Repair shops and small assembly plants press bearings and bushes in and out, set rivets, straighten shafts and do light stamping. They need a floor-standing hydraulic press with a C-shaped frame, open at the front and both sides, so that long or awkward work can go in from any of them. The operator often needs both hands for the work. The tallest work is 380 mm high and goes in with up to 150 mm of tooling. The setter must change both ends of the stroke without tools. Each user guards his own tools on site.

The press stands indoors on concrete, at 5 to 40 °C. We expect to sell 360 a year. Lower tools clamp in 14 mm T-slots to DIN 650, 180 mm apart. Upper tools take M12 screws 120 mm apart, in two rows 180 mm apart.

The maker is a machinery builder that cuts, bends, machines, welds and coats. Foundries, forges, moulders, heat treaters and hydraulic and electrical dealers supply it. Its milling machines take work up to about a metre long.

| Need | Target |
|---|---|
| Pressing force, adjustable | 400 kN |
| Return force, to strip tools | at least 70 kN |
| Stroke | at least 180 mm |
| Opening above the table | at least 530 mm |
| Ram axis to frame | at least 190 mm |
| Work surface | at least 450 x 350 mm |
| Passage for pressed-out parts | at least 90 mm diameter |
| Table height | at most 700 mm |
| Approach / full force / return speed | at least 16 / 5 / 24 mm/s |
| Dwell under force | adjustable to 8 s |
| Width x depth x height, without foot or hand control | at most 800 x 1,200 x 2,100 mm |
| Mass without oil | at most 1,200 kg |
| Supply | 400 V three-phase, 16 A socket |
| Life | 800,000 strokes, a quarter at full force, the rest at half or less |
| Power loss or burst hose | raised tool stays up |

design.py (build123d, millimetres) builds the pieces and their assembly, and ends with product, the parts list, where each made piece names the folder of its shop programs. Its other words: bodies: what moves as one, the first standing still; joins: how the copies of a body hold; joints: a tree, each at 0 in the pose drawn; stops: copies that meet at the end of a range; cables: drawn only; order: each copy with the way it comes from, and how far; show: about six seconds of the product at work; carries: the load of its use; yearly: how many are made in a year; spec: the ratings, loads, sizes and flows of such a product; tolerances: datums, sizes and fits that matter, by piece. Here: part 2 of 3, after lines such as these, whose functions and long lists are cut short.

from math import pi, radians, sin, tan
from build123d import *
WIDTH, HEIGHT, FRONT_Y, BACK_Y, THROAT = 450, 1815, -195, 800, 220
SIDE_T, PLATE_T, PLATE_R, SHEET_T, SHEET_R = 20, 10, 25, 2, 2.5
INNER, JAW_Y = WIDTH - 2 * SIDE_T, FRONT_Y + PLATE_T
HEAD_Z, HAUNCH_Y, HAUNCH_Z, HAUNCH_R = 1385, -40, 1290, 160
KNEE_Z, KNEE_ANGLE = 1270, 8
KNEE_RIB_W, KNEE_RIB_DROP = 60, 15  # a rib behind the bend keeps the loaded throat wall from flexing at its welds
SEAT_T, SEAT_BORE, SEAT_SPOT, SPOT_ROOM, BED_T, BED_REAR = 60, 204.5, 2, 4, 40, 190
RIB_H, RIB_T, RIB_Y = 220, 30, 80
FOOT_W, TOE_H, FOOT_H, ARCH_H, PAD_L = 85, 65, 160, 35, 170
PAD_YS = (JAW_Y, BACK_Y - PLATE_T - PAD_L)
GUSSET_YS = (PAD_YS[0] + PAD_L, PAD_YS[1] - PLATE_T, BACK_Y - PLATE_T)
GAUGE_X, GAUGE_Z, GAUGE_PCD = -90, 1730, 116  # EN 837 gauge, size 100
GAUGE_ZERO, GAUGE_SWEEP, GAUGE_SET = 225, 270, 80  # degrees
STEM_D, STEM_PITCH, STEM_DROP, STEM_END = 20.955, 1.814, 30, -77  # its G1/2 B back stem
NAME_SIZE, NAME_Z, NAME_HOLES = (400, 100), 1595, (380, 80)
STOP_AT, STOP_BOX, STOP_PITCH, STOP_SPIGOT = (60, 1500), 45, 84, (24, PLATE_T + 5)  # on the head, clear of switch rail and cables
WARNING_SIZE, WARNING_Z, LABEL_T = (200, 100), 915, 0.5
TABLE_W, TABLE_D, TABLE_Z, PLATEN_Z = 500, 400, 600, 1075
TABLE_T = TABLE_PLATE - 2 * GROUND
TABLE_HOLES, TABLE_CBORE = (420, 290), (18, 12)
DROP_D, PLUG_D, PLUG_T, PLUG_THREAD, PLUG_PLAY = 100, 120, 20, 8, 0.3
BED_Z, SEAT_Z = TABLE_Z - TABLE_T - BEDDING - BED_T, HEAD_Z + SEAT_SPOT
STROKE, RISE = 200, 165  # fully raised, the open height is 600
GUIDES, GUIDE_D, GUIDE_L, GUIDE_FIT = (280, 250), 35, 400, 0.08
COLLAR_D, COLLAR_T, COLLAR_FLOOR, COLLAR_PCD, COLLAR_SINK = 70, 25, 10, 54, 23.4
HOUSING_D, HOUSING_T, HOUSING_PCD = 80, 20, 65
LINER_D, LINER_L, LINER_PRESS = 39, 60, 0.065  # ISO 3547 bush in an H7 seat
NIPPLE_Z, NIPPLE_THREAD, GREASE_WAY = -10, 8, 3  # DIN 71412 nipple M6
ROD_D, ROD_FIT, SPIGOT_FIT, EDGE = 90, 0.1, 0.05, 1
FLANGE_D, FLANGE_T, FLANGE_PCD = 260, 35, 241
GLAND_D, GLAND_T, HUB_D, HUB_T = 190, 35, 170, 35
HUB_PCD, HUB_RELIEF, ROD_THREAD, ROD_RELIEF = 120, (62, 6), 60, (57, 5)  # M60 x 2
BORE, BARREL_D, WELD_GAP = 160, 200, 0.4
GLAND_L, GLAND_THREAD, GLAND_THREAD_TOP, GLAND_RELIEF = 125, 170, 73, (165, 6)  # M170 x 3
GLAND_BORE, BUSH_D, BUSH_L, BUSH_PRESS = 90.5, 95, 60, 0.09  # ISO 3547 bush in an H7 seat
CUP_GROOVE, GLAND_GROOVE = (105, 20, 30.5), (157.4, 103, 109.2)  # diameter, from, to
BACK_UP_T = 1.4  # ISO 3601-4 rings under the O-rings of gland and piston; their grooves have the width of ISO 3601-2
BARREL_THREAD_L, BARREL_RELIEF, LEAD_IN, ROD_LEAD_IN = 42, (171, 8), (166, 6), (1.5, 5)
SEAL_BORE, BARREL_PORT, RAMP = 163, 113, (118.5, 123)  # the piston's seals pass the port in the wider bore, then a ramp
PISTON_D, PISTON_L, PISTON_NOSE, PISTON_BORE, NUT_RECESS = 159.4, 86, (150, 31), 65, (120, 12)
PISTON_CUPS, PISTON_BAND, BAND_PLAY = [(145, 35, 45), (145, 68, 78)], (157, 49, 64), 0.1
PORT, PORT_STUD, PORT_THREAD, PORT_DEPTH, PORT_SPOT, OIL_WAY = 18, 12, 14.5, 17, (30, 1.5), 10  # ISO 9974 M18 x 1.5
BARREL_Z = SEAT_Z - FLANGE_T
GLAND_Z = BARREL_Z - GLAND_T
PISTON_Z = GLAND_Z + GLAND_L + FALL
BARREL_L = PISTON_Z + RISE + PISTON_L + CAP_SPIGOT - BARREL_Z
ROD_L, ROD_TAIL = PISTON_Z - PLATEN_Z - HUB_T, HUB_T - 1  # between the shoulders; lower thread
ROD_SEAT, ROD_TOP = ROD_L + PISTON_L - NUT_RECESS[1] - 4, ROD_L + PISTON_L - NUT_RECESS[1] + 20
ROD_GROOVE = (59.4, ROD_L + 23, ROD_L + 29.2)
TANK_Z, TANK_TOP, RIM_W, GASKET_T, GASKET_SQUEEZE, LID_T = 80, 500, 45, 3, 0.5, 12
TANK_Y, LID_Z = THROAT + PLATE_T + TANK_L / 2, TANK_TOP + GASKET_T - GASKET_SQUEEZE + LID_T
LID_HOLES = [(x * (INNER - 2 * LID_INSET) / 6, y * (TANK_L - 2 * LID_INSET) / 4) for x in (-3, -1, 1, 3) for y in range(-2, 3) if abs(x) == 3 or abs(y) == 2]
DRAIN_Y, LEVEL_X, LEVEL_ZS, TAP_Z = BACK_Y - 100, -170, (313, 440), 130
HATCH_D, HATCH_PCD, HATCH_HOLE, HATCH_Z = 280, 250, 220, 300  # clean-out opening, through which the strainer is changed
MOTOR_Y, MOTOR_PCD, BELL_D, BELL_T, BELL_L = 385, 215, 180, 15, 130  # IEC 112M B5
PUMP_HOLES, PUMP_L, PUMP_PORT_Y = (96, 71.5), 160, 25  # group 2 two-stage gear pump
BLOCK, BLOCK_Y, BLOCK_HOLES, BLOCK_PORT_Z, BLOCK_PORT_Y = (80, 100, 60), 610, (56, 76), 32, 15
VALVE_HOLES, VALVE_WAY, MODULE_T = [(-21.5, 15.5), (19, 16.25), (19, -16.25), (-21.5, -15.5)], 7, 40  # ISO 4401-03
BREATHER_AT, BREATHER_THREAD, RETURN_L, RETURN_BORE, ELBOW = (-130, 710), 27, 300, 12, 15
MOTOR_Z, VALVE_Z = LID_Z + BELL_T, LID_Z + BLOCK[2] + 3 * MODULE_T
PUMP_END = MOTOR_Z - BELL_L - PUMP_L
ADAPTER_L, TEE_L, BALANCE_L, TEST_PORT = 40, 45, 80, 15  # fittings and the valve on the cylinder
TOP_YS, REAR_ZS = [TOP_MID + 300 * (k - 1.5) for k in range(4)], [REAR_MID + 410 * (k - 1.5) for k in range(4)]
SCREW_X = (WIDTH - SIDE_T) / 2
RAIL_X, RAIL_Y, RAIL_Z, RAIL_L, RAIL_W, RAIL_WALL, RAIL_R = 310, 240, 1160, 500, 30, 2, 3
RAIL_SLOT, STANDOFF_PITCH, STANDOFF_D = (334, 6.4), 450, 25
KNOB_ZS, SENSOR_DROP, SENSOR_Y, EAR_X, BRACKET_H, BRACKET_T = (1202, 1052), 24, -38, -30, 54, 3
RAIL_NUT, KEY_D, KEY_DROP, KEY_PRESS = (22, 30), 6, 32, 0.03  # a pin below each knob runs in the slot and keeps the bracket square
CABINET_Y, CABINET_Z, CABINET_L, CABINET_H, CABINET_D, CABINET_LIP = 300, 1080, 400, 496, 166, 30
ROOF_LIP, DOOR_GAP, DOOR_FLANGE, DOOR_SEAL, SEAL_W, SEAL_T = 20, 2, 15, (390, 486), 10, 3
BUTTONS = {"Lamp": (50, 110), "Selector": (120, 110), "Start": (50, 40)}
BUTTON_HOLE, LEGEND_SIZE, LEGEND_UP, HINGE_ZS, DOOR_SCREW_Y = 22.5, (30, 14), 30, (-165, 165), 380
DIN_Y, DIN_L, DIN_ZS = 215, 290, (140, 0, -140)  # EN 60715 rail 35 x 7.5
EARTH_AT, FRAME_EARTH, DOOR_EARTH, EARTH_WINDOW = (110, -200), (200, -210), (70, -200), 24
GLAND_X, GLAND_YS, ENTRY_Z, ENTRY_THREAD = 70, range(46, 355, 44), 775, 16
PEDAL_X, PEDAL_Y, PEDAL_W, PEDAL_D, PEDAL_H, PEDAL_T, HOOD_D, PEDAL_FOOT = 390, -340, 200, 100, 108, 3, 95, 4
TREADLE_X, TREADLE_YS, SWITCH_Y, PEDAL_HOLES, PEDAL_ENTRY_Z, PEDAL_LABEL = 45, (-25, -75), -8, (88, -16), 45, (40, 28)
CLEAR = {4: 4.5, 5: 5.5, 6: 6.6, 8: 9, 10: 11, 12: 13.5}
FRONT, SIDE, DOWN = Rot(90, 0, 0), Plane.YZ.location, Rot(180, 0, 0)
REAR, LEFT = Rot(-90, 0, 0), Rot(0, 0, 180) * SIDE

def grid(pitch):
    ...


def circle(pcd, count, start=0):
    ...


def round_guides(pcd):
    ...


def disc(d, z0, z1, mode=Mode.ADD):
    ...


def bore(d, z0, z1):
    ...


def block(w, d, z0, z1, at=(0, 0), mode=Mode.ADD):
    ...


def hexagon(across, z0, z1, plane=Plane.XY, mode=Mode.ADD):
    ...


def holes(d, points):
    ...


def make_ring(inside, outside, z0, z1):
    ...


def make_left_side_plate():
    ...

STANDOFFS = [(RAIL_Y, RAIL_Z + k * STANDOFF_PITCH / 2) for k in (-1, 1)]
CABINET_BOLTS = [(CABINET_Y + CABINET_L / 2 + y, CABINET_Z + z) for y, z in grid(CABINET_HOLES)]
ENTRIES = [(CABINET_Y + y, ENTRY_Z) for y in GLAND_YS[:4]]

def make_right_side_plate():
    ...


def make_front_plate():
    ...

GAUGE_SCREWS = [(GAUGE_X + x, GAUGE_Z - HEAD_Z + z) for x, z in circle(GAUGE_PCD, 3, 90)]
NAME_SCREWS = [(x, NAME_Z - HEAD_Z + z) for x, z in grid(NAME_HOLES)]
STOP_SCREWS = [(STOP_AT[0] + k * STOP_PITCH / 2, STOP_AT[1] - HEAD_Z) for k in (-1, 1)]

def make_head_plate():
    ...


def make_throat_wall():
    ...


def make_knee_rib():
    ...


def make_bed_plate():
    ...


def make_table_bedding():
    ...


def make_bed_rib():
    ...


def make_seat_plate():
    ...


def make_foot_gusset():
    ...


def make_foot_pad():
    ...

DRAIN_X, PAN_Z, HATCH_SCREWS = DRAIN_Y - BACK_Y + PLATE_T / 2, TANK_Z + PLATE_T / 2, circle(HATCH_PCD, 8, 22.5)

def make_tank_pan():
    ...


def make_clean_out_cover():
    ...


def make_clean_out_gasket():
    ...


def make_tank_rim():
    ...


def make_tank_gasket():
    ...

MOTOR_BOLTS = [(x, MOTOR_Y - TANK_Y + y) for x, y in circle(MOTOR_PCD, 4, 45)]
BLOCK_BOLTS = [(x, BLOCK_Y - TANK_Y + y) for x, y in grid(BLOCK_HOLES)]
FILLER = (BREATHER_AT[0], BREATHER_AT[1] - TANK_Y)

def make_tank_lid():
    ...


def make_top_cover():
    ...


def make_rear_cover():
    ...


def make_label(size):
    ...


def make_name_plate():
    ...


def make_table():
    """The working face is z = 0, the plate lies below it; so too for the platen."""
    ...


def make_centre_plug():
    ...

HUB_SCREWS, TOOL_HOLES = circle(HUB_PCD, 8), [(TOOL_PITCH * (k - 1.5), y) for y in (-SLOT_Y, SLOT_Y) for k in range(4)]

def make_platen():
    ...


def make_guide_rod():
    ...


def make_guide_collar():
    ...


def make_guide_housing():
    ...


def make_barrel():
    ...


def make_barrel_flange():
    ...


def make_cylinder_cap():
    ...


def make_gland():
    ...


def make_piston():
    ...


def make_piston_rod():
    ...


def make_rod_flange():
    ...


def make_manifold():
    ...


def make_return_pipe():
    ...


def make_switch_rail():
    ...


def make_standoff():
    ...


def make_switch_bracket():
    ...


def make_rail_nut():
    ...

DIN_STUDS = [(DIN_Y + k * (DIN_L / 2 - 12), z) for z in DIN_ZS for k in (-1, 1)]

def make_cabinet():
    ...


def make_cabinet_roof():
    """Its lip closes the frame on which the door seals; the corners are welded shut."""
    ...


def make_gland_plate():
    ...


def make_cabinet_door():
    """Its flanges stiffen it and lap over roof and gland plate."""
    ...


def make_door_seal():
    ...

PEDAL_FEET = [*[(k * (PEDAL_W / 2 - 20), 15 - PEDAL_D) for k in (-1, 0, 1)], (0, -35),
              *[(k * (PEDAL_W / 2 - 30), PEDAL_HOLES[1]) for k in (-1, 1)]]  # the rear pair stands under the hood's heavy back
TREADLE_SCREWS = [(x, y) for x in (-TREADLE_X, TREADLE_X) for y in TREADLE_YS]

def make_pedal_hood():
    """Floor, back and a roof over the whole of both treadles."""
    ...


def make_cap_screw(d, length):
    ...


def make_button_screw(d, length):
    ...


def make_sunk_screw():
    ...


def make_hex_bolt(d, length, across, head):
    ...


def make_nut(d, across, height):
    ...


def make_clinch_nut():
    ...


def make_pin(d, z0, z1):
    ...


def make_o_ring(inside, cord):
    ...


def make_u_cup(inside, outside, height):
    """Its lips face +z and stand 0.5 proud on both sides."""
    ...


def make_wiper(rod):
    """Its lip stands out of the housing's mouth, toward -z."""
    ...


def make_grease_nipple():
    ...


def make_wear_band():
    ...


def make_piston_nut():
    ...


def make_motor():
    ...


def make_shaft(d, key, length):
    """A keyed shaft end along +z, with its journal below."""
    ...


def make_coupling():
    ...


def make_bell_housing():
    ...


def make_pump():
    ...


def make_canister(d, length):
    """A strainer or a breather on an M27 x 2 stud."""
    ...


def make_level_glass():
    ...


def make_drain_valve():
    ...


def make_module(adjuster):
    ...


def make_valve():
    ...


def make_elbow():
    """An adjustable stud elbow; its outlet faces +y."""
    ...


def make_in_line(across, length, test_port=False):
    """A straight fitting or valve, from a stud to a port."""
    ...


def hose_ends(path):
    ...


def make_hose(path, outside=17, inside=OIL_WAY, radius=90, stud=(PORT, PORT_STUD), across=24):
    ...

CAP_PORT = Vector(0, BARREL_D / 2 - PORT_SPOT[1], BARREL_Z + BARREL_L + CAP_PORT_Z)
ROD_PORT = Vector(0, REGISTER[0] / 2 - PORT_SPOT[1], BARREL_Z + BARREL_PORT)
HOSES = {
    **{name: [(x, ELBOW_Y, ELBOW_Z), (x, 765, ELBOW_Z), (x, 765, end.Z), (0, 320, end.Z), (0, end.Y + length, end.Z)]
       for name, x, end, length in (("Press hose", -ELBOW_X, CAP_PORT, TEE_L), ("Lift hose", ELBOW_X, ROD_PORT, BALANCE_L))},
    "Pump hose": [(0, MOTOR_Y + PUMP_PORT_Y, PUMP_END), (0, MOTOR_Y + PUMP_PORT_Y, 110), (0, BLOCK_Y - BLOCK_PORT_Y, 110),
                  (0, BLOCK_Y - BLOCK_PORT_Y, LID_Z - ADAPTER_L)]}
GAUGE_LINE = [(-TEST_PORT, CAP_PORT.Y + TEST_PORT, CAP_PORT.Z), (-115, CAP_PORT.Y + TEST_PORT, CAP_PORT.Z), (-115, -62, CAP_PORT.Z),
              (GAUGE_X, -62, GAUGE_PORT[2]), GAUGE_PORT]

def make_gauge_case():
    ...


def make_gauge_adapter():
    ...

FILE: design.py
def make_gauge_dial():
    with BuildPart() as p:
        disc(86, 0, 2)
        with PolarLocations(36, 21, GAUGE_ZERO - GAUGE_SWEEP, GAUGE_SWEEP, endpoint=True):
            block(7, 1, 1.6, 2, mode=Mode.SUBTRACT)
        block(10, 20, 2, 8, (0, -22))  # the contact block
        block(36, 6, 2, 6, (0, -31))
        Hole(2.05)
    return p.part


def make_gauge_hand():
    with BuildPart() as p:
        disc(4, 0, 4)
        disc(10, 4, 6)
        block(46, 2, 4, 5, (13, 0))
    return p.part

def make_gauge_knob():
    """The red knob and the contact marker that it sets."""
    with BuildPart() as p:
        disc(16, 16, 26)
        fillet(p.edges().sort_by(Axis.Z)[-1], 3)
        disc(5, 9, 16)
        block(36, 2.5, 9, 10, (18, 0))
    return p.part


# Bought electrical units

def make_cable_gland():
    with BuildPart() as p:
        disc(21.2, 5.5, 25)
        fillet(p.edges().sort_by(Axis.Z)[-1], 3)
        disc(15.2, 0, 5.5)
        hexagon(19, 0, 3.5)
        disc(16, -8, 0)
        Hole(5)
    return p.part


def make_sensor():
    with BuildPart() as p:
        disc(18, 0, 64)
        disc(12, 64, 70)
    return p.part


def make_clamp_knob():
    with BuildPart() as p:
        with BuildSketch(Plane.XY.offset(12)) as lobes:
            RegularPolygon(19, 3, rotation=90)
            fillet(lobes.vertices(), 6)
        extrude(amount=12)
        disc(13, 0, 12)
        disc(6, -16, 0)
        bore(7, 23, 24)
    return p.part


def make_panel_body():
    """A 22 mm panel unit: bezel, threaded barrel, and a pocket for what moves."""
    with BuildPart() as p:
        disc(29, 0, 7)
        chamfer(p.edges().sort_by(Axis.Z)[-1], 1.5)
        disc(22, -45, 0)
        bore(16.2, -9, 7)
    return p.part


def make_stop_box():
    """A boxed stop with two lugs; its front is z = 0, and its spigot lines the cable hole in the head."""
    with BuildPart() as p:
        block(72, 72, -STOP_BOX, 0)
        block(STOP_PITCH + 12, 30, -STOP_BOX, 3 - STOP_BOX)
        disc(29, 0, 7)
        disc(STOP_SPIGOT[0], -STOP_BOX - STOP_SPIGOT[1], -STOP_BOX)
        bore(16.2, -9, 7)
        holes(CLEAR[4], [(-STOP_PITCH / 2, 0), (STOP_PITCH / 2, 0)])
    return p.part


def make_button_cap(d, top):
    with BuildPart() as p:
        disc(d, top - 0.3 * d, top)
        fillet(p.edges().sort_by(Axis.Z)[-1], d / 5)
        disc(16, -5, top - 0.3 * d)
    return p.part


def make_selector_knob():
    with BuildPart() as p:
        disc(16, -9, 7)
        disc(25, 7, 11)
        block(7, 25, 11, 24)
    return p.part


def make_lamp():
    with BuildPart() as p:
        disc(29, 0, 14)
        fillet(p.edges().sort_by(Axis.Z)[-1], 6)
        disc(22, -45, 0)
    return p.part


def make_hinge_leaf(pin):
    with BuildPart() as p:
        disc(8, 0, 18)
        block(18, 2, 0, 18, (-11, 3 if pin else -3))
        if pin:
            disc(4, 18, 33)
            block(4, 6, 8, 17, (0, -5))
            block(4, 3.5, 17, 28, (0, -6.25))  # stops the door at 180 degrees
        else:
            bore(4.1, 0, 16)
    return p.part


def make_din_rail():
    with BuildPart() as p:
        block(DIN_L, 27, 0, 7.5)
        block(DIN_L, 35, 6.5, 7.5)
        block(DIN_L, 25, 1, 7.5, mode=Mode.SUBTRACT)
        holes(6.2, [(y - DIN_Y, 0) for y, _ in DIN_STUDS[:2]])
    return p.part


def make_din_unit(width, height, depth):
    with BuildPart() as p:
        block(width, height, 4, 0.7 * depth)
        block(width, height / 2, 4, depth)
        block(width, 35, 6.5, 7.5, mode=Mode.SUBTRACT)
        block(width, 33.5, 4, 6.5, mode=Mode.SUBTRACT)
    return p.part


DIN_UNITS = {  # name: rail, place along it, size, what is bought
    "Breaker": (0, -90, (54, 80, 75), "circuit breaker 3-pole 400 V 16 A"),
    "Contactor": (0, -15, (45, 110, 95), "contactor 12 A, coil 24 V, with auxiliary contact and overload relay 7-10 A"),
    "Power supply": (0, 70, (40, 100, 115), "fused power supply 400 V to 24 V 120 W"),
    "Timer": (1, -80, (23, 80, 90), "on-delay dwell timer 24 V 0-10 s"),
    "Down relay": (1, -20, (27, 75, 70), "relay 24 V 4-pole, with socket"),
    "Up relay": (1, 40, (27, 75, 70), "relay 24 V 4-pole, with socket"),
    "Limit relay": (1, 100, (27, 75, 70), "relay 24 V 4-pole, with socket"),
    "Terminals": (2, 0, (230, 50, 48), "terminal strip 2.5 mm2, 36 ways")}


def make_mains_plug():
    with BuildPart() as p:
        disc(60, 0, 90)
        chamfer(p.edges().sort_by(Axis.Z)[-1], 15)
        disc(49.5, -37, 0)
        block(6, 6, -37, 0, (25, 0))  # key beside the earth pin
        bore(43.5, -37, -2)
        with PolarLocations(21.5 / 2, 4):
            disc(5, -36, -2)
        with Locations((21.5 / 2, 0)):
            disc(7, -36, -2)
    return p.part


def make_foot_switch():
    with BuildPart() as p:
        block(62, 80, 0, 10, (0, -40))
        block(62, 22, 10, 32, (0, -11))
        with Locations(*[(0, y - SWITCH_Y) for y in TREADLE_YS]):
            bore(4, 0, 10)
        with Locations(Pos(0, -11, 22) * SIDE):
            Hole(2.05)
    return p.part


def make_treadle():
    """Its pivot is the x axis."""
    with BuildPart() as p:
        block(68, 60, 6, 12, (0, -44))
        block(68, 3, -2, 6, (0, -72.5))
        for x in (-33, 33):
            block(2, 79, -4, 10, (x, -34.5))
        with Locations(SIDE):
            disc(4, -34, 34)
        block(40, 16, 11, 12, (0, -26), Mode.SUBTRACT)
        for y in range(-68, -40, 8):
            block(52, 3, 12, 13.5, (0, y))
    return p.part


# Places

CABINET = Pos(WIDTH / 2, CABINET_Y, CABINET_Z)
DOOR = CABINET * Pos(CABINET_D + DOOR_GAP, 0, 0) * SIDE
DOOR_SCREWS = [DOOR * Pos(DOOR_SCREW_Y, z, SHEET_T) for z in HINGE_ZS]
HINGE = CABINET * Pos(CABINET_D + DOOR_GAP + SHEET_T + 4, -4, 0)
GLAND_PLATE = CABINET * Pos(0, 0, -CABINET_H / 2 - SHEET_T)
PANEL = {name: CABINET * Pos(x, 0, z) * FRONT for name, (x, z) in BUTTONS.items()}
DIN = [CABINET * Pos(SHEET_T, DIN_Y, z) * SIDE for z in DIN_ZS]
UNIT = {name: DIN[rail] * Pos(along, 0) for name, (rail, along, _, _) in DIN_UNITS.items()}
EARTHS = {"Cabinet": CABINET * Pos(SHEET_T, *EARTH_AT) * SIDE, "Door": DOOR * Pos(DOOR_EARTH) * DOWN, "Frame": CABINET * Pos(0, *FRAME_EARTH) * SIDE}
GAUGE = Pos(GAUGE_X, FRONT_Y, GAUGE_Z) * FRONT
STOP = Pos(STOP_AT[0], FRONT_Y - STOP_BOX, STOP_AT[1]) * FRONT
KNOBS = [Pos(RAIL_X, RAIL_Y - RAIL_W / 2, z) for z in KNOB_ZS]
EARS = [knob * Pos(EAR_X, SENSOR_Y, -SENSOR_DROP) * SIDE for knob in KNOBS]
PLUG = Pos(-100, BACK_Y + 50, 30) * SIDE
PEDAL = Pos(PEDAL_X, PEDAL_Y, PEDAL_FOOT)
SWITCHES = [PEDAL * Pos(x, SWITCH_Y, PEDAL_T) for x in (-TREADLE_X, TREADLE_X)]
PIVOTS = [switch * Pos(0, -11, 22) for switch in SWITCHES]

MOTOR, MANIFOLD = Pos(0, MOTOR_Y, MOTOR_Z), Pos(0, BLOCK_Y, LID_Z)
PUMP, LID = MOTOR * Pos(0, 0, -BELL_L), Pos(0, TANK_Y, LID_Z)
ROD, PISTON, GLAND = Pos(0, 0, PLATEN_Z + HUB_T), Pos(0, 0, PISTON_Z), Pos(0, 0, GLAND_Z)
HOUSINGS = [Pos(x, y, SEAT_Z) * Rot(0, 0, 0 if y < 0 else 180) for x, y in grid(GUIDES)]  # the nipples face each other
HATCH = Pos(0, BACK_Y, HATCH_Z) * REAR


def placed(part, places):
    return [place * part for place in places]


def spread(part, origin, points, turn=Location()):
    return [origin * Pos(point) * turn * part for point in points]


if __name__ == "__main__":
    gusset, cable_gland, gland_nut = make_foot_gusset(), make_cable_gland(), make_nut(16, 22, 5)
    screw_4, screw_6 = make_button_screw(4, 10), make_button_screw(6, 12)
    stud, stud_nut, guides = make_pin(5, 0, 10), make_nut(5, 8, 4.7), grid(GUIDES)

    assembly = Compound(children=[
        Pos(-WIDTH / 2, 0, 0) * SIDE * make_left_side_plate(),  # Left side plate-1
        Pos(INNER / 2, 0, 0) * SIDE * make_right_side_plate(),  # Right side plate-1
        Pos(0, JAW_Y, 0) * FRONT * make_front_plate(),  # Front plate-1
        Pos(0, JAW_Y, HEAD_Z) * FRONT * make_head_plate(),  # Head plate-1
        Pos(0, THROAT + PLATE_T / 2, KNEE_Z) * SIDE * make_throat_wall(),  # Throat wall-1
        Pos(0, THROAT + PLATE_T + KNEE_RIB_W / 2, KNEE_Z - KNEE_RIB_DROP) * make_knee_rib(),  # Knee rib-1
        Pos(0, 0, BED_Z + BED_T) * make_bed_plate(),  # Bed plate-1
        *spread(make_bed_rib(), Pos(0, RIB_T / 2, BED_Z - RIB_H / 2), [(0, -RIB_Y), (0, RIB_Y)], FRONT),  # Bed rib
        Pos(0, 0, HEAD_Z) * make_seat_plate(),  # Seat plate-1
        *spread(gusset, Pos(-WIDTH / 2, 0), [(0, y) for y in GUSSET_YS], Rot(0, 0, 180) * FRONT),  # Foot gusset
        *spread(gusset, Pos(WIDTH / 2, PLATE_T), [(0, y) for y in GUSSET_YS], FRONT),  # Foot gusset
        *spread(make_foot_pad(), Pos(0, PAD_L / 2), [(k * (WIDTH + FOOT_W) / 2, y) for k in (-1, 1) for y in PAD_YS]),  # Foot pad
        Pos(0, BACK_Y - PLATE_T / 2, PAN_Z) * SIDE * make_tank_pan(),  # Tank pan-1
        Pos(0, TANK_Y, TANK_TOP - PLATE_T) * make_tank_rim(),  # Tank rim-1
        Pos(0, 0, HEIGHT) * make_top_cover(),  # Top cover-1
        Pos(0, BACK_Y + SHEET_T, 0) * FRONT * make_rear_cover(),  # Rear cover-1
        *spread(screw_6, Pos(0, 0, HEIGHT + SHEET_T), [(x, y) for x in (-SCREW_X, SCREW_X) for y in TOP_YS]),  # Cover screw
        *spread(screw_6, Pos(0, BACK_Y + SHEET_T), [(x, 0, z) for x in (-SCREW_X, SCREW_X) for z in REAR_ZS], REAR),  # Cover screw
        Pos(0, FRONT_Y, NAME_Z) * FRONT * make_name_plate(),  # Name plate-1
        *spread(screw_4, Pos(0, FRONT_Y - SHEET_T, HEAD_Z) * FRONT, NAME_SCREWS),  # Plate screw
        *spread(screw_4, Pos(0, FRONT_Y - 3, HEAD_Z) * FRONT, GAUGE_SCREWS + STOP_SCREWS),  # Plate screw
        Pos(0, THROAT, WARNING_Z) * FRONT * make_label(WARNING_SIZE),  # Warning plate-1

        Pos(0, 0, TABLE_Z - TABLE_T) * make_table_bedding(),  # Table bedding-1
        Pos(0, 0, TABLE_Z) * make_table(),  # Table-1
        Pos(0, 0, TABLE_Z - PLUG_T) * make_centre_plug(),  # Centre plug-1
        *spread(make_cap_screw(10, 45), Pos(0, 0, TABLE_Z - TABLE_CBORE[1]), grid(TABLE_HOLES)),  # Table screw
        Pos(0, 0, PLATEN_Z - TABLE_T) * DOWN * make_platen(),  # Platen-1
        Pos(0, 0, PLATEN_Z) * make_rod_flange(),  # Rod flange-1
        *spread(make_cap_screw(10, 45), Pos(0, 0, PLATEN_Z - TABLE_T + TABLE_CBORE[1]), HUB_SCREWS, DOWN),  # Platen screw
        *spread(make_guide_rod(), Pos(0, 0, PLATEN_Z + COLLAR_FLOOR), guides),  # Guide rod
        *spread(make_guide_collar(), Pos(0, 0, PLATEN_Z), guides),  # Guide collar
        *spread(make_sunk_screw(), Pos(0, 0, PLATEN_Z + 0.5), guides, DOWN),  # Guide rod screw
        *spread(make_cap_screw(6, 35), Pos(0, 0, PLATEN_Z + COLLAR_T), round_guides(COLLAR_PCD)),  # Collar screw
        *placed(make_guide_housing(), HOUSINGS),  # Guide housing
        *spread(make_wiper(GUIDE_D), Pos(0, 0, SEAT_Z - HOUSING_T), guides),  # Guide wiper
        *placed(make_grease_nipple(), [housing * Pos(0, HOUSING_D / 2, NIPPLE_Z) * REAR for housing in HOUSINGS]),  # Grease nipple
        *spread(make_ring(GUIDE_D, LINER_D + LINER_PRESS, -LINER_L, 0), Pos(0, 0, HEAD_Z + SEAT_T), guides),  # Guide liner
        *spread(make_cap_screw(6, 30), Pos(0, 0, SEAT_Z - HOUSING_T), round_guides(HOUSING_PCD), DOWN),  # Housing screw

        Pos(0, 0, BARREL_Z) * make_barrel(),  # Barrel-1
        Pos(0, 0, BARREL_Z) * make_barrel_flange(),  # Barrel flange-1
        Pos(0, 0, BARREL_Z + BARREL_L) * make_cylinder_cap(),  # Cylinder cap-1
        *spread(make_cap_screw(12, 55), Pos(0, 0, BARREL_Z), circle(FLANGE_PCD, 6), DOWN),  # Flange screw
        GLAND * make_gland(),  # Gland-1
        GLAND * make_ring(ROD_D, BUSH_D + BUSH_PRESS, GLAND_L - BUSH_L, GLAND_L),  # Gland bush-1
        GLAND * Pos(0, 0, CUP_GROOVE[1]) * make_u_cup(ROD_D, CUP_GROOVE[0], 10),  # Rod seal-1
        GLAND * make_wiper(ROD_D),  # Wiper-1
        GLAND * Pos(0, 0, GLAND_GROOVE[1]) * make_ring(GLAND_GROOVE[0], SEAL_BORE, 0, BACK_UP_T),  # Back-up ring-1
        GLAND * Pos(0, 0, (sum(GLAND_GROOVE[1:]) + BACK_UP_T) / 2) * make_o_ring(157, 3.5),  # Gland O-ring-1
        ROD * make_piston_rod(),  # Piston rod-1
        ROD * Pos(0, 0, ROD_GROOVE[1]) * make_ring(ROD_GROOVE[0], PISTON_BORE, 0, BACK_UP_T),  # Piston back-up ring-1
        ROD * Pos(0, 0, (sum(ROD_GROOVE[1:]) + BACK_UP_T) / 2) * make_o_ring(59, 3.5),  # Piston O-ring-1
        PISTON * make_piston(),  # Piston-1
        PISTON * Pos(0, 0, PISTON_L - NUT_RECESS[1]) * make_piston_nut(),  # Piston nut-1
        *placed(make_u_cup(PISTON_CUPS[0][0], BORE, 9.5), [PISTON * Pos(0, 0, PISTON_CUPS[0][2]) * DOWN, PISTON * Pos(0, 0, PISTON_CUPS[1][1])]),  # Piston seal
        PISTON * make_wear_band(),  # Wear band-1

        Pos(0, TANK_Y, TANK_TOP) * make_tank_gasket(),  # Tank gasket-1
        LID * Pos(0, 0, -LID_T) * make_tank_lid(),  # Tank lid-1
        *spread(make_cap_screw(8, 25), LID, LID_HOLES),  # Lid screw
        LID * Pos(FILLER) * make_canister(70, 60),  # Breather-1
        Pos(0, DRAIN_Y, TANK_Z) * DOWN * make_hex_bolt(PORT, PORT_STUD, 24, 8),  # Drain plug-1
        Pos(LEVEL_X, BACK_Y, TAP_Z) * REAR * make_drain_valve(),  # Drain valve-1
        HATCH * make_clean_out_gasket(),  # Clean-out gasket-1
        HATCH * Pos(0, 0, GASKET_T - GASKET_SQUEEZE) * make_clean_out_cover(),  # Clean-out cover-1
        *spread(make_cap_screw(8, 25), HATCH * Pos(0, 0, GASKET_T - GASKET_SQUEEZE + PLATE_T), HATCH_SCREWS),  # Clean-out screw
        Pos(LEVEL_X, BACK_Y, sum(LEVEL_ZS) / 2) * REAR * make_level_glass(),  # Level glass-1
        *spread(make_hex_bolt(10, 30, 16, 6.4), Pos(LEVEL_X, BACK_Y + 18), [(0, 0, z) for z in LEVEL_ZS], REAR),  # Level glass bolt
        MOTOR * Rot(0, 0, 90) * make_motor(),  # Motor-1
        MOTOR * DOWN * make_shaft(28, 8, 60),  # Motor shaft-1
        MOTOR * make_coupling(),  # Coupling-1
        MOTOR * make_bell_housing(),  # Bell housing-1
        *spread(make_hex_bolt(12, 40, 18, 7.5), LID * Pos(0, 0, BELL_T + 12), MOTOR_BOLTS),  # Motor bolt
        PUMP * make_pump(),  # Pump-1
        PUMP * make_shaft(18, 6, 50),  # Pump shaft-1
        *spread(make_cap_screw(8, 30), PUMP * Pos(0, 0, -15), grid(PUMP_HOLES), DOWN),  # Pump screw
        Pos(0, MOTOR_Y - PUMP_PORT_Y, PUMP_END) * DOWN * make_canister(70, 125),  # Strainer-1
        MANIFOLD * make_manifold(),  # Manifold-1
        *spread(make_cap_screw(8, 70), LID * Pos(0, 0, BLOCK[2]), BLOCK_BOLTS),  # Manifold screw
        MANIFOLD * Pos(0, BLOCK_PORT_Y, PORT_STUD - RETURN_L) * make_return_pipe(),  # Return pipe-1
        MANIFOLD * Pos(0, 0, BLOCK[2]) * make_module(12),  # Lift relief valve-1
        MANIFOLD * Pos(0, 0, BLOCK[2] + MODULE_T) * make_module(24),  # Holding valve-1
        MANIFOLD * Pos(0, 0, BLOCK[2] + 2 * MODULE_T) * make_module(32),  # Relief valve-1
        Pos(0, BLOCK_Y, VALVE_Z) * make_valve(),  # Solenoid valve-1
        *spread(make_cap_screw(5, 180), Pos(0, BLOCK_Y, VALVE_Z + 51), VALVE_HOLES),  # Valve screw
        *placed(make_elbow(), [MANIFOLD * Pos(k * BLOCK[0] / 2, 0, BLOCK_PORT_Z) * Rot(0, 90 * k, 0) for k in (-1, 1)]),  # Elbow
        MANIFOLD * Pos(0, -BLOCK_PORT_Y) * DOWN * make_in_line(24, ADAPTER_L),  # Pump adapter-1
        Pos(CAP_PORT) * REAR * Rot(0, 0, 90) * make_in_line(2 * TEST_PORT, TEE_L, test_port=True),  # Cap tee-1
        Pos(ROD_PORT) * REAR * make_in_line(27, BALANCE_L),  # Counterbalance valve-1
        Location() * make_hose(HOSES["Press hose"]),  # Press hose-1
        Location() * make_hose(HOSES["Lift hose"]),  # Lift hose-1
        Location() * make_hose(HOSES["Pump hose"]),  # Pump hose-1
        Location() * make_hose(GAUGE_LINE, 5, 2, 20, (10, 8), 14),  # Gauge hose-1
        GAUGE * make_gauge_case(),  # Gauge case-1
        GAUGE * Pos(0, -STEM_DROP, STEM_END) * make_gauge_adapter(),  # Gauge adapter-1
        GAUGE * make_gauge_dial(),  # Gauge dial-1
        GAUGE * Rot(0, 0, GAUGE_ZERO) * make_gauge_hand(),  # Gauge hand-1
        GAUGE * make_ring(5, 86, 13, 16),  # Gauge window-1
        GAUGE * Rot(0, 0, GAUGE_ZERO - GAUGE_SET) * make_gauge_knob(),  # Gauge knob-1

        Pos(RAIL_X, RAIL_Y, RAIL_Z) * make_switch_rail(),  # Switch rail-1
        *spread(make_standoff(), Pos(WIDTH / 2, 0) * SIDE, STANDOFFS),  # Standoff
        *spread(make_ring(8.4, 16, 0, 1.6), Pos(RAIL_X + RAIL_W / 2, 0) * SIDE, STANDOFFS),  # Rail washer
        *spread(make_cap_screw(8, 120), Pos(RAIL_X + RAIL_W / 2 + 1.6, 0) * SIDE, STANDOFFS),  # Rail screw
        *placed(make_switch_bracket(), [knob * Pos(0, 0, 10 - SENSOR_DROP) for knob in KNOBS]),  # Switch bracket
        *placed(make_pin(KEY_D, 0, 8), [knob * Pos(0, -BRACKET_T, -KEY_DROP) * REAR for knob in KNOBS]),  # Bracket pin
        *placed(make_rail_nut(), [knob * Pos(0, RAIL_WALL) * REAR for knob in KNOBS]),  # Rail nut
        *placed(make_clamp_knob(), [knob * Pos(0, -BRACKET_T) * FRONT for knob in KNOBS]),  # Clamp knob
        *placed(make_sensor(), [ear * Pos(0, 0, TABLE_W / 2 + 4 - RAIL_X - EAR_X) for ear in EARS]),  # Proximity switch
        *placed(make_nut(18, 24, 4), [ear * Pos(0, 0, z) for ear in EARS for z in (-BRACKET_T / 2 - 4, BRACKET_T / 2)]),  # Switch nut

        CABINET * make_cabinet(),  # Cabinet-1
        CABINET * Pos(0, CABINET_L / 2, CABINET_H / 2) * FRONT * make_cabinet_roof(),  # Cabinet roof-1
        CABINET * Pos(0, CABINET_L / 2, -CABINET_H / 2) * REAR * make_gland_plate(),  # Gland plate-1
        CABINET * Pos(CABINET_D + DOOR_GAP, CABINET_L / 2) * FRONT * make_cabinet_door(),  # Cabinet door-1
        DOOR * Pos(CABINET_L / 2, 0) * make_door_seal(),  # Door seal-1
        *spread(make_cap_screw(8, 16), Pos(WIDTH / 2 + SHEET_T, 0) * SIDE, CABINET_BOLTS),  # Cabinet screw
        *spread(make_hinge_leaf(True), HINGE, [(0, 0, z - 18) for z in HINGE_ZS]),  # Hinge pin leaf
        *spread(make_hinge_leaf(False), HINGE, [(0, 0, z) for z in HINGE_ZS], Rot(0, 0, -90)),  # Hinge door leaf

        *placed(screw_6, DOOR_SCREWS),  # Door screw
        *placed(make_clinch_nut(), [screw * Pos(0, 0, -2 * SHEET_T - DOOR_GAP) * DOWN for screw in DOOR_SCREWS]),  # Clinch nut
        PANEL["Lamp"] * make_lamp(),  # Pilot lamp-1
        PANEL["Selector"] * make_panel_body(),  # Selector switch-1
        PANEL["Selector"] * Rot(0, 0, 45) * make_selector_knob(),  # Selector knob-1

        PANEL["Start"] * make_panel_body(),  # Start switch-1
        PANEL["Start"] * make_button_cap(22, 17),  # Start button-1
        STOP * make_stop_box(),  # Stop switch-1
        STOP * make_button_cap(40, 30),  # Stop button-1
        *placed(make_nut(22, 27, 5), [place * Pos(0, 0, -SHEET_T - 5) for place in PANEL.values()]),  # Panel nut
        *placed(make_label(LEGEND_SIZE), [place * Pos(0, LEGEND_UP) for place in PANEL.values()]),  # Legend plate
        *spread(stud, CABINET * SIDE, DIN_STUDS),  # Clinch stud
        *spread(stud_nut, CABINET * Pos(SHEET_T + 1, 0) * SIDE, DIN_STUDS),  # Stud nut
        *placed(stud, [EARTHS[name] * Pos(0, 0, -SHEET_T) for name in ("Cabinet", "Door")]),  # Clinch stud
        *placed(stud_nut, [EARTHS[name] * Pos(0, 0, 1.6) for name in ("Cabinet", "Door")]),  # Stud nut
        *placed(make_ring(5.3, 10, 0.6, 1.6), EARTHS.values()),  # Earth lug
        *placed(make_ring(5.3, 10, 0, 0.6), EARTHS.values()),  # Toothed washer
        EARTHS["Frame"] * Pos(0, 0, 1.6) * make_cap_screw(5, 10),  # Earth screw-1
        *placed(make_din_rail(), DIN),  # DIN rail
        UNIT["Breaker"] * make_din_unit(*DIN_UNITS["Breaker"][2]),  # Breaker-1
        UNIT["Contactor"] * make_din_unit(*DIN_UNITS["Contactor"][2]),  # Contactor-1
        UNIT["Power supply"] * make_din_unit(*DIN_UNITS["Power supply"][2]),  # Power supply-1
        UNIT["Timer"] * make_din_unit(*DIN_UNITS["Timer"][2]),  # Timer-1
        UNIT["Down relay"] * make_din_unit(*DIN_UNITS["Down relay"][2]),  # Down relay-1
        UNIT["Up relay"] * make_din_unit(*DIN_UNITS["Up relay"][2]),  # Up relay-1
        UNIT["Limit relay"] * make_din_unit(*DIN_UNITS["Limit relay"][2]),  # Limit relay-1
        UNIT["Terminals"] * make_din_unit(*DIN_UNITS["Terminals"][2]),  # Terminals-1
        *spread(cable_gland, GLAND_PLATE, [(GLAND_X, y) for y in GLAND_YS], DOWN),  # Cable gland
        *spread(cable_gland, Pos(WIDTH / 2, 0) * SIDE, ENTRIES),  # Cable gland
        PEDAL * Pos(0, 0, PEDAL_ENTRY_Z) * REAR * cable_gland,  # Cable gland
        *spread(gland_nut, GLAND_PLATE, [(GLAND_X, y, SHEET_T) for y in GLAND_YS]),  # Gland nut
        PEDAL * Pos(0, -PEDAL_T, PEDAL_ENTRY_Z) * FRONT * gland_nut,  # Gland nut
        PLUG * make_mains_plug(),  # Mains plug-1

        PEDAL * SIDE * make_pedal_hood(),  # Pedal hood-1
        *spread(make_label(PEDAL_LABEL), PEDAL, [(x, -PEDAL_LABEL[1], PEDAL_H) for x in (-PEDAL_W / 3.5, PEDAL_W / 3.5)]),  # Pedal label
        *placed(make_foot_switch(), SWITCHES),  # Foot switch
        *placed(make_treadle(), PIVOTS),  # Treadle
        *spread(screw_4, PEDAL, TREADLE_SCREWS, DOWN),  # Pedal screw
        *spread(make_pin(20, -PEDAL_FOOT, 0), PEDAL, PEDAL_FEET),  # Rubber foot
    ])


# Product

def copies(name, count, first=1):
    return [f"{name}-{k}" for k in range(first, first + count)]


def one(*names):
    return [f"{name}-1" for name in names]


def point(place, *offset):
    return list((place * Pos(*offset)).position if offset else place.position)


def made(name, material, finish, **more):
    return {name: {"folder": name.lower().replace(" ", "_").replace("-", "_"), "material": material, "finish": finish, **more}}


def bought(name, what, finish=None, material=None, **more):
    return {name: {"bought": what, **({"finish": finish, "material": material} if finish else {}), **more}}


def thread(male, d, pitch, z0, z1, place=Location()):
    return {"male": male, "d": d, "pitch": pitch, "from": point(place, 0, 0, z0), "to": point(place, 0, 0, z1)}


def hose_threads(path, d=PORT, pitch=1.5, length=PORT_STUD):
    return [thread(True, d, pitch, 0, -length, end.location) for end in hose_ends(path)]


def in_line_threads(length):
    return [thread(True, PORT, 1.5, 0, -PORT_STUD), thread(False, PORT, 1.5, length, length - PORT_THREAD)]


def put(names, way=(0, 0, 1), travel=60, **more):
    return {"put": [names] if isinstance(names, str) else names, "from": list(way), "travel": travel, **more}


def each(names, way, travel=60):
    return [put(name, way, travel) for name in names]


def cable(d, *through, finish="black rubber"):
    """Each stop is (point, direction) on the frame, or (body, point, direction)."""
    return {"d": d, "finish": finish, "through": [list(stop) if len(stop) == 3 else ["frame", *stop] for stop in through]}


UP, UNDER, AHEAD, BEHIND, RIGHT, LEFTWARD = (0, 0, 1), (0, 0, -1), (0, -1, 0), (0, 1, 0), (1, 0, 0), (-1, 0, 0)
S355, S235, DC01, C45, ALUMINIUM = "structural steel S355", "mild steel S235", "steel DC01", "steel C45", "aluminium 5052-H32"
GREY, ORANGE, BEIGE, BLACK = "#d3d4cb paint", "#f0820f paint", "#cfcba6 paint", "#1e1f21 paint"
GAUGE_UNIT = "contact pressure gauge, size 100, 0-400 bar, front flange, break contact 24 V"
MOTOR_UNIT = "motor IEC 112M B5, 400 V 4 kW 1440 rpm"
PUMP_UNIT = "two-stage gear pump group 2, 10 + 6 cm3, 250 bar, large stage unloads at 80 bar, rear ports"
FORCE, PRESSURE, LIFT_PRESSURE, BALANCE = 400000, 220, 60, 10  # N, bar, bar, bar; less the counterbalance, 7 % is left for friction
PANEL_THREAD = [thread(True, 22, 1, 0, -9)]
STUD_27 = [thread(True, BREATHER_THREAD, 2, 0, -PORT_STUD)]
ELBOW_THREADS = [thread(True, PORT, 1.5, 0, -PORT_STUD), thread(False, PORT, 1.5, ELBOW + 10, ELBOW + 10 - PORT_THREAD, Pos(0, 0, ELBOW) * REAR)]

PIECES = [
    *[made(name, S355, GREY) for name in ("Left side plate", "Right side plate", "Front plate", "Head plate", "Throat wall", "Bed plate",
                                          "Bed rib", "Seat plate", "Foot gusset", "Foot pad", "Tank pan", "Tank rim", "Knee rib")],
    made("Tank lid", S235, GREY), made("Tank gasket", "rubber NBR", "black rubber"),
    made("Clean-out cover", S235, GREY), made("Clean-out gasket", "rubber NBR", "black rubber"),
    made("Top cover", DC01, GREY), made("Rear cover", DC01, GREY),
    made("Name plate", ALUMINIUM, "#15171f paint"), made("Warning plate", ALUMINIUM, "white paint"),
    made("Legend plate", ALUMINIUM, "white paint"), made("Pedal label", ALUMINIUM, "white paint"),
    made("Table", C45, ORANGE), made("Centre plug", C45, "steel"), made("Platen", C45, ORANGE),  # working faces stay bare
    made("Guide rod", "hardened shaft steel", "chrome"), made("Guide collar", C45, "blackened steel"),
    made("Guide housing", C45, "blackened steel"),
    made("Barrel", S355, ORANGE, threads=[thread(False, GLAND_THREAD, 3, 0, BARREL_THREAD_L)]),
    made("Barrel flange", S355, ORANGE), made("Cylinder cap", S355, ORANGE),
    made("Gland", C45, ORANGE, threads=[thread(True, GLAND_THREAD, 3, GLAND_THREAD_TOP, GLAND_T + GLAND_RELIEF[1])]),
    made("Piston", "ductile iron", "cast iron"),
    made("Piston rod", C45, "chrome", threads=[thread(True, ROD_THREAD, 2, -ROD_TAIL, -ROD_RELIEF[1]),
                                               thread(True, ROD_THREAD, 2, ROD_TOP, ROD_SEAT + ROD_RELIEF[1])]),
    made("Rod flange", C45, ORANGE, threads=[thread(False, ROD_THREAD, 2, HUB_T, HUB_RELIEF[1])]),
    made("Manifold", C45, "blackened steel", threads=[thread(False, PORT, 1.5, 0, PORT_THREAD, Pos(0, BLOCK_PORT_Y))]),
    made("Return pipe", S235, "steel", threads=[thread(True, PORT, 1.5, RETURN_L, RETURN_L - PORT_STUD)]),
    made("Switch rail", S235, BLACK), made("Standoff", S235, "blackened steel"), made("Switch bracket", S235, BLACK),
    made("Rail nut", S235, "zinc steel"),
    *[made(name, DC01, BEIGE) for name in ("Cabinet", "Cabinet roof", "Gland plate", "Cabinet door")],
    made("Pedal hood", DC01, BLACK),

    bought("Cover screw", "ISO7380 M6x12"), bought("Plate screw", "ISO7380 M4x10", "zinc steel", "steel"), bought("Pedal screw", "ISO7380 M4x10"),
    bought("Door screw", "ISO7380 M6x12"), bought("Clinch nut", "CLINCH M6"), bought("Table screw", "ISO4762 M10x45", "blackened steel", "steel"),
    bought("Platen screw", "ISO4762 M10x45"), bought("Flange screw", "ISO4762 M12x55", ORANGE, "steel"),
    bought("Collar screw", "ISO4762 M6x35", "blackened steel", "steel"), bought("Housing screw", "ISO4762 M6x30", "blackened steel", "steel"),
    bought("Guide rod screw", "ISO10642 M10x25"), bought("Lid screw", "ISO4762 M8x25"), bought("Motor bolt", "ISO4017 M12x40"),
    bought("Pump screw", "ISO4762 M8x30"), bought("Manifold screw", "ISO4762 M8x70"),
    bought("Valve screw", "valve stack screw M5x180, 10.9", "blackened steel", "steel", threads=[thread(True, 5, 0.8, -155, -180)]),
    bought("Clean-out screw", "ISO4762 M8x25"), bought("Bracket pin", "ISO2338 6x8"),
    bought("Rail screw", "ISO4762 M8x120", "zinc steel", "steel"), bought("Rail washer", "ISO7089 M8"), bought("Cabinet screw", "ISO4762 M8x16"),
    bought("Clinch stud", "STUD M5x10"), bought("Stud nut", "ISO4032 M5"), bought("Earth screw", "ISO4762 M5x10"), bought("Rubber foot", "FOOT 20x4"),
    bought("Cable gland", "GLAND M16", "black plastic", "PA6"), bought("Gland O-ring", "ORING 157x3.5"), bought("Piston O-ring", "ORING 59x3.5"),
    bought("Gland nut", "gland lock nut M16x1.5", "black plastic", "PA6", threads=[thread(False, 16, 1.5, 0, 5)]),
    bought("Guide liner", "bimetal bush 35 x 39 x 60", "bronze", "phosphor bronze"),  # both bushes have a steel back
    bought("Gland bush", "bimetal bush 90 x 95 x 60", "bronze", "phosphor bronze"),
    bought("Rod seal", "polyurethane U-cup seal 90 x 105 x 10", "blue rubber", "TPU"),
    bought("Piston seal", "polyurethane U-cup seal 145 x 160 x 9.5", "blue rubber", "TPU"),
    bought("Wiper", "NBR wiper 90 x 98 x 5, ISO 6195 A", "black rubber", "rubber NBR"),
    bought("Guide wiper", "NBR wiper 35 x 43 x 5, ISO 6195 A", "black rubber", "rubber NBR"),
    bought("Grease nipple", "grease nipple DIN 71412 A M6x1", "zinc steel", "steel", threads=[thread(True, 6, 1, 0, -5.5)]),
    bought("Table bedding", "steel-filled epoxy chocking resin, 0.5 L", "dark grey plastic", "epoxy resin", grams=1000),
    bought("Door seal", "self-adhesive foam strip 10 x 3", "black rubber", "foam"),
    bought("Wear band", "filled PTFE guide band 14.8 x 1.5, split", "brown plastic", "PTFE", flexible=True),
    bought("Back-up ring", "PTFE back-up ring 157.4 x 163 x 1.4, ISO 3601-4, split", "white plastic", "PTFE", flexible=True),  # its scarf cut is not drawn
    bought("Piston back-up ring", "PTFE back-up ring 59.4 x 65 x 1.4, ISO 3601-4, split", "white plastic", "PTFE", flexible=True),  # its scarf cut is not drawn
    bought("Piston nut", "self-locking shaft nut GUK M60x2, 84 x 18", "zinc steel", "steel", threads=[thread(False, ROD_THREAD, 2, 0, 18)]),
    bought("Breather", "filler breather M27x2", "red plastic", "PA6", grams=120, threads=STUD_27),
    bought("Strainer", "suction strainer 100 um, M27x2", "steel", "steel", grams=300, threads=STUD_27),
    bought("Drain plug", "drain plug M18x1.5 with seal", "zinc steel", "steel", threads=[thread(True, PORT, 1.5, 0, -PORT_STUD)]),
    bought("Drain valve", "angle ball valve M18x1.5 with hose tail", "brass", "brass", threads=[thread(True, PORT, 1.5, 0, -PORT_STUD)]),
    bought("Level glass", "oil level gauge with thermometer, 127 centres", "clear", "PA6"),
    bought("Level glass bolt", "hollow bolt M10x30 with seals", "zinc steel", "steel", threads=[thread(True, 10, 1.5, 0, -30)]),
    bought("Motor", MOTOR_UNIT, "#3d5a80 paint", "cast iron", grams=38000), bought("Motor shaft", MOTOR_UNIT, "steel", "steel"),
    bought("Coupling", "jaw coupling size 28, keyed bores 28 and 18", "aluminium", "aluminium"),
    bought("Bell housing", "bell housing 250, for a group 2 pump", "aluminium", "aluminium",
           threads=[thread(False, 8, 1.25, -BELL_L, BELL_T - BELL_L, Pos(at)) for at in grid(PUMP_HOLES)]),
    bought("Pump", PUMP_UNIT, "aluminium", "aluminium", grams=6000,
           threads=[thread(False, d, pitch, -PUMP_L, PORT_THREAD - PUMP_L, Pos(0, y))
                    for d, pitch, y in ((PORT, 1.5, PUMP_PORT_Y), (BREATHER_THREAD, 2, -PUMP_PORT_Y))]),
    bought("Pump shaft", PUMP_UNIT, "steel", "steel"),
    bought("Relief valve", f"sandwich relief valve ISO 4401-03, P to T, set to {PRESSURE} bar", "#3d5a80 paint", "cast iron"),
    bought("Lift relief valve", f"sandwich relief valve ISO 4401-03, B to T, set to {LIFT_PRESSURE} bar", "#3d5a80 paint", "cast iron"),
    bought("Holding valve", "sandwich pilot-operated check valve ISO 4401-03, in A, with decompression poppet 1:11", "#3d5a80 paint", "cast iron"),
    bought("Counterbalance valve", f"in-line counterbalance valve M18x1.5 with free return, set to {BALANCE} bar", "zinc steel", "steel",
           threads=in_line_threads(BALANCE_L)),
    bought("Solenoid valve", "4/3 solenoid valve ISO 4401-03, open centre, 24 V 30 W", "#3d5a80 paint", "cast iron", grams=2000),
    bought("Elbow", "adjustable stud elbow M18x1.5 with seals", "zinc steel", "steel", threads=ELBOW_THREADS),
    bought("Pump adapter", "long stud adapter M18x1.5 with seal", "zinc steel", "steel", threads=in_line_threads(ADAPTER_L)),
    bought("Cap tee", "adjustable run tee M18x1.5 with seals and test port M10x1", "zinc steel", "steel",
           threads=in_line_threads(TEE_L) + [thread(False, 10, 1, TEST_PORT, 6.5, Pos(0, 0, TEST_PORT) * REAR)]),
    *[bought(name, "hydraulic hose 2SC DN10, 330 bar, swivel studs M18x1.5", "black rubber", "rubber NBR", threads=hose_threads(path))
      for name, path in HOSES.items()],
    bought("Gauge hose", "test hose DN2, 400 bar, with snubber, studs M10x1", "black rubber", "rubber NBR", threads=hose_threads(GAUGE_LINE, 10, 1, 8)),
    bought("Gauge case", GAUGE_UNIT, "chrome", "stainless steel 304", grams=700,
           threads=[thread(True, STEM_D, STEM_PITCH, STEM_END + 20, STEM_END, Pos(0, -STEM_DROP))]),
    bought("Gauge adapter", "gauge adapter G1/2 to M10x1 with sealing ring, 400 bar", "zinc steel", "steel",
           threads=[thread(False, STEM_D, STEM_PITCH, 18, -1), thread(False, 10, 1, -12, -3)]),
    bought("Gauge dial", GAUGE_UNIT, "#cfcfc8 paint", "aluminium"), bought("Gauge hand", GAUGE_UNIT, "black paint", "aluminium"),
    bought("Gauge window", GAUGE_UNIT, "clear", "PC"), bought("Gauge knob", GAUGE_UNIT, "red plastic", "ABS"),
    bought("Clamp knob", "three-lobe knob M6x16", "#d01c2c plastic", "PA6", threads=[thread(True, 6, 1, 0, -16)]),
    bought("Proximity switch", "inductive proximity switch M18x1, 8 mm, PNP break contact, 24 V", "chrome", "brass", grams=90, threads=[thread(True, 18, 1, 0, 64)]),
    bought("Switch nut", "thin nut M18x1", "chrome", "brass", threads=[thread(False, 18, 1, 0, 4)]),
    bought("Hinge pin leaf", "weld-on lift-off hinge 8 x 36, half with pin and stop", BEIGE, "steel"),
    bought("Hinge door leaf", "weld-on lift-off hinge 8 x 36, half with socket", BEIGE, "steel"),
    bought("Pilot lamp", "LED pilot lamp 22 mm, 24 V 0.5 W", "#ff4a1c plastic", "PC", threads=PANEL_THREAD),
    bought("Selector switch", "selector switch 22 mm, two contacts, 24 V", "black plastic", "PA6", threads=PANEL_THREAD),
    bought("Selector knob", "selector switch 22 mm, two contacts, 24 V", "black plastic", "PA6"),
    bought("Start switch", "push button 22 mm, 24 V", "chrome", "PA6", threads=PANEL_THREAD),
    bought("Start button", "push button 22 mm, 24 V", "#14805a plastic", "PA6"),
    bought("Stop switch", "boxed latching emergency stop, 24 V, with two sealed rear cable entries and joint terminals", "#f2c31b plastic", "PA6", grams=250),
    bought("Stop button", "boxed latching emergency stop, 24 V, with two sealed rear cable entries and joint terminals", "#dc2832 plastic", "PA6"),
    bought("Panel nut", "panel nut M22x1", "black plastic", "PA6", threads=[thread(False, 22, 1, 0, 5)]),
    bought("Earth lug", "ring terminal M5 for the earth wire", "tin", "copper"),
    bought("Toothed washer", "toothed lock washer DIN 6798 A 5.3", "zinc steel", "spring steel"),
    bought("Mains plug", "mains plug IEC 60309 3P+E 400 V 16 A", "red plastic", "PA6", grams=150),
    bought("DIN rail", "DIN rail 35 x 7.5", "zinc steel", "steel"),
    *[bought(name, what, "light grey plastic", "PA6") for name, (*_, what) in DIN_UNITS.items()],
    bought("Foot switch", "foot switch with return spring and changeover contact, 24 V", "black plastic", "ABS",
           threads=[thread(False, 4, 0.7, 0, 10, Pos(0, y - SWITCH_Y)) for y in TREADLE_YS]),
    bought("Treadle", "foot switch with return spring and changeover contact, 24 V", "black plastic", "ABS")]

SIDES = one("Left side plate", "Right side plate")
# MAG: fillets of 8 on the frame, of 10 on both faces of the seat plate and at the bed ribs' ends;
# the cap's groove is filled over a TIG root and tested ultrasonically; tank and cylinder are oil-tight
WELDS = [  # beads are not drawn
    *[(side, other) for side in SIDES for other in one("Front plate", "Head plate", "Throat wall", "Bed plate", "Seat plate", "Tank pan", "Tank rim")
      + copies("Bed rib", 2) + one("Knee rib")],
    *[("Throat wall-1", other) for other in one("Seat plate", "Tank pan", "Tank rim", "Knee rib")],
    *[("Bed plate-1", other) for other in one("Front plate") + copies("Bed rib", 2)],
    ("Head plate-1", "Seat plate-1"), ("Tank pan-1", "Tank rim-1"),
    *[(SIDES[k // 3], name) for k, name in enumerate(copies("Foot gusset", 6))],
    *[(SIDES[k // 2], name) for k, name in enumerate(copies("Foot pad", 4))],
    ("Barrel-1", "Cylinder cap-1"),
    ("Cabinet-1", "Cabinet roof-1"), ("Cabinet-1", "Gland plate-1"),
    *[("Cabinet-1", name) for name in copies("Hinge pin leaf", 2)], *[("Cabinet door-1", name) for name in copies("Hinge door leaf", 2)]]
JOINS = [
    *[[*pair, "weld"] for pair in WELDS],
    *[[f"Guide liner-{k}", f"Guide housing-{k}", "press"] for k in range(1, 5)], ["Gland bush-1", "Gland-1", "press"],
    *[[f"Bracket pin-{k}", f"Switch bracket-{k}", "press"] for k in (1, 2)],
    *[[name, "Seat plate-1", "glue"] for name in copies("Guide housing", 4)], ["Table bedding-1", "Bed plate-1", "glue"],
    ["Door seal-1", "Cabinet door-1", "glue"],
    *[[name, "Cabinet-1", "press"] for name in copies("Clinch stud", 7) + copies("Clinch nut", 2)], ["Clinch stud-8", "Cabinet door-1", "press"],  # clinched: the sheet flows into an undercut
    *[[f"{name}-1", f"DIN rail-{rail + 1}", "snap"] for name, (rail, *_) in DIN_UNITS.items()],
    ["Gauge dial-1", "Gauge case-1", "press"], ["Gauge window-1", "Gauge case-1", "crimp"],  # the gauge is bought whole
    ["Centre plug-1", "Table-1", "rests"], ["Warning plate-1", "Throat wall-1", "glue"],
    *[[name, "Cabinet-1", "glue"] for name in copies("Legend plate", 3)], *[[name, "Pedal hood-1", "glue"] for name in copies("Pedal label", 2)],
    *[[name, "Pedal hood-1", "glue"] for name in copies("Rubber foot", 6)]]

BODIES = {
    "frame": SIDES,
    "ram": one("Piston", "Piston rod", "Piston nut", "Piston O-ring", "Piston back-up ring", "Wear band", "Rod flange", "Platen") + copies("Piston seal", 2)
    + copies("Platen screw", 8) + copies("Guide rod", 4) + copies("Guide collar", 4) + copies("Guide rod screw", 4) + copies("Collar screw", 16),
    "pump drive": one("Motor shaft", "Coupling", "Pump shaft"), "gauge hand": one("Gauge hand"), "gauge knob": one("Gauge knob"),
    "door": one("Cabinet door", "Door seal") + copies("Hinge door leaf", 2) + ["Clinch stud-8", "Earth lug-2", "Toothed washer-2", "Stud nut-8"],
    "lower door screw": ["Door screw-1"], "upper door screw": ["Door screw-2"],
    "selector": one("Selector knob"), "start": one("Start button"), "stop": one("Stop button"),
    "down pedal": ["Treadle-1"], "up pedal": ["Treadle-2"]}
for k, end in enumerate(("upper", "lower"), 1):
    BODIES[f"{end} switch"] = [f"Switch bracket-{k}", f"Bracket pin-{k}", f"Rail nut-{k}", f"Proximity switch-{k}", *copies("Switch nut", 2, 2 * k - 1)]
    BODIES[f"{end} knob"] = [f"Clamp knob-{k}"]


def joint(name, kind, at, axis, limits=None, on="frame", **more):
    return {"name": name, "type": kind, "on": on, "moves": name, "at": at, "axis": list(axis), **({"range": limits} if limits else {}), **more}


SWITCH_GAP = KNOB_ZS[0] - KNOB_ZS[1] - BRACKET_H

SWITCH_UP, SWITCH_DOWN = RAIL_Z + RAIL_SLOT[0] / 2 - KNOB_ZS[0], RAIL_Z - RAIL_SLOT[0] / 2 - KNOB_ZS[1] + KEY_DROP
TOP_SETTING = PLATEN_Z + RISE + SENSOR_DROP - KNOB_ZS[0]
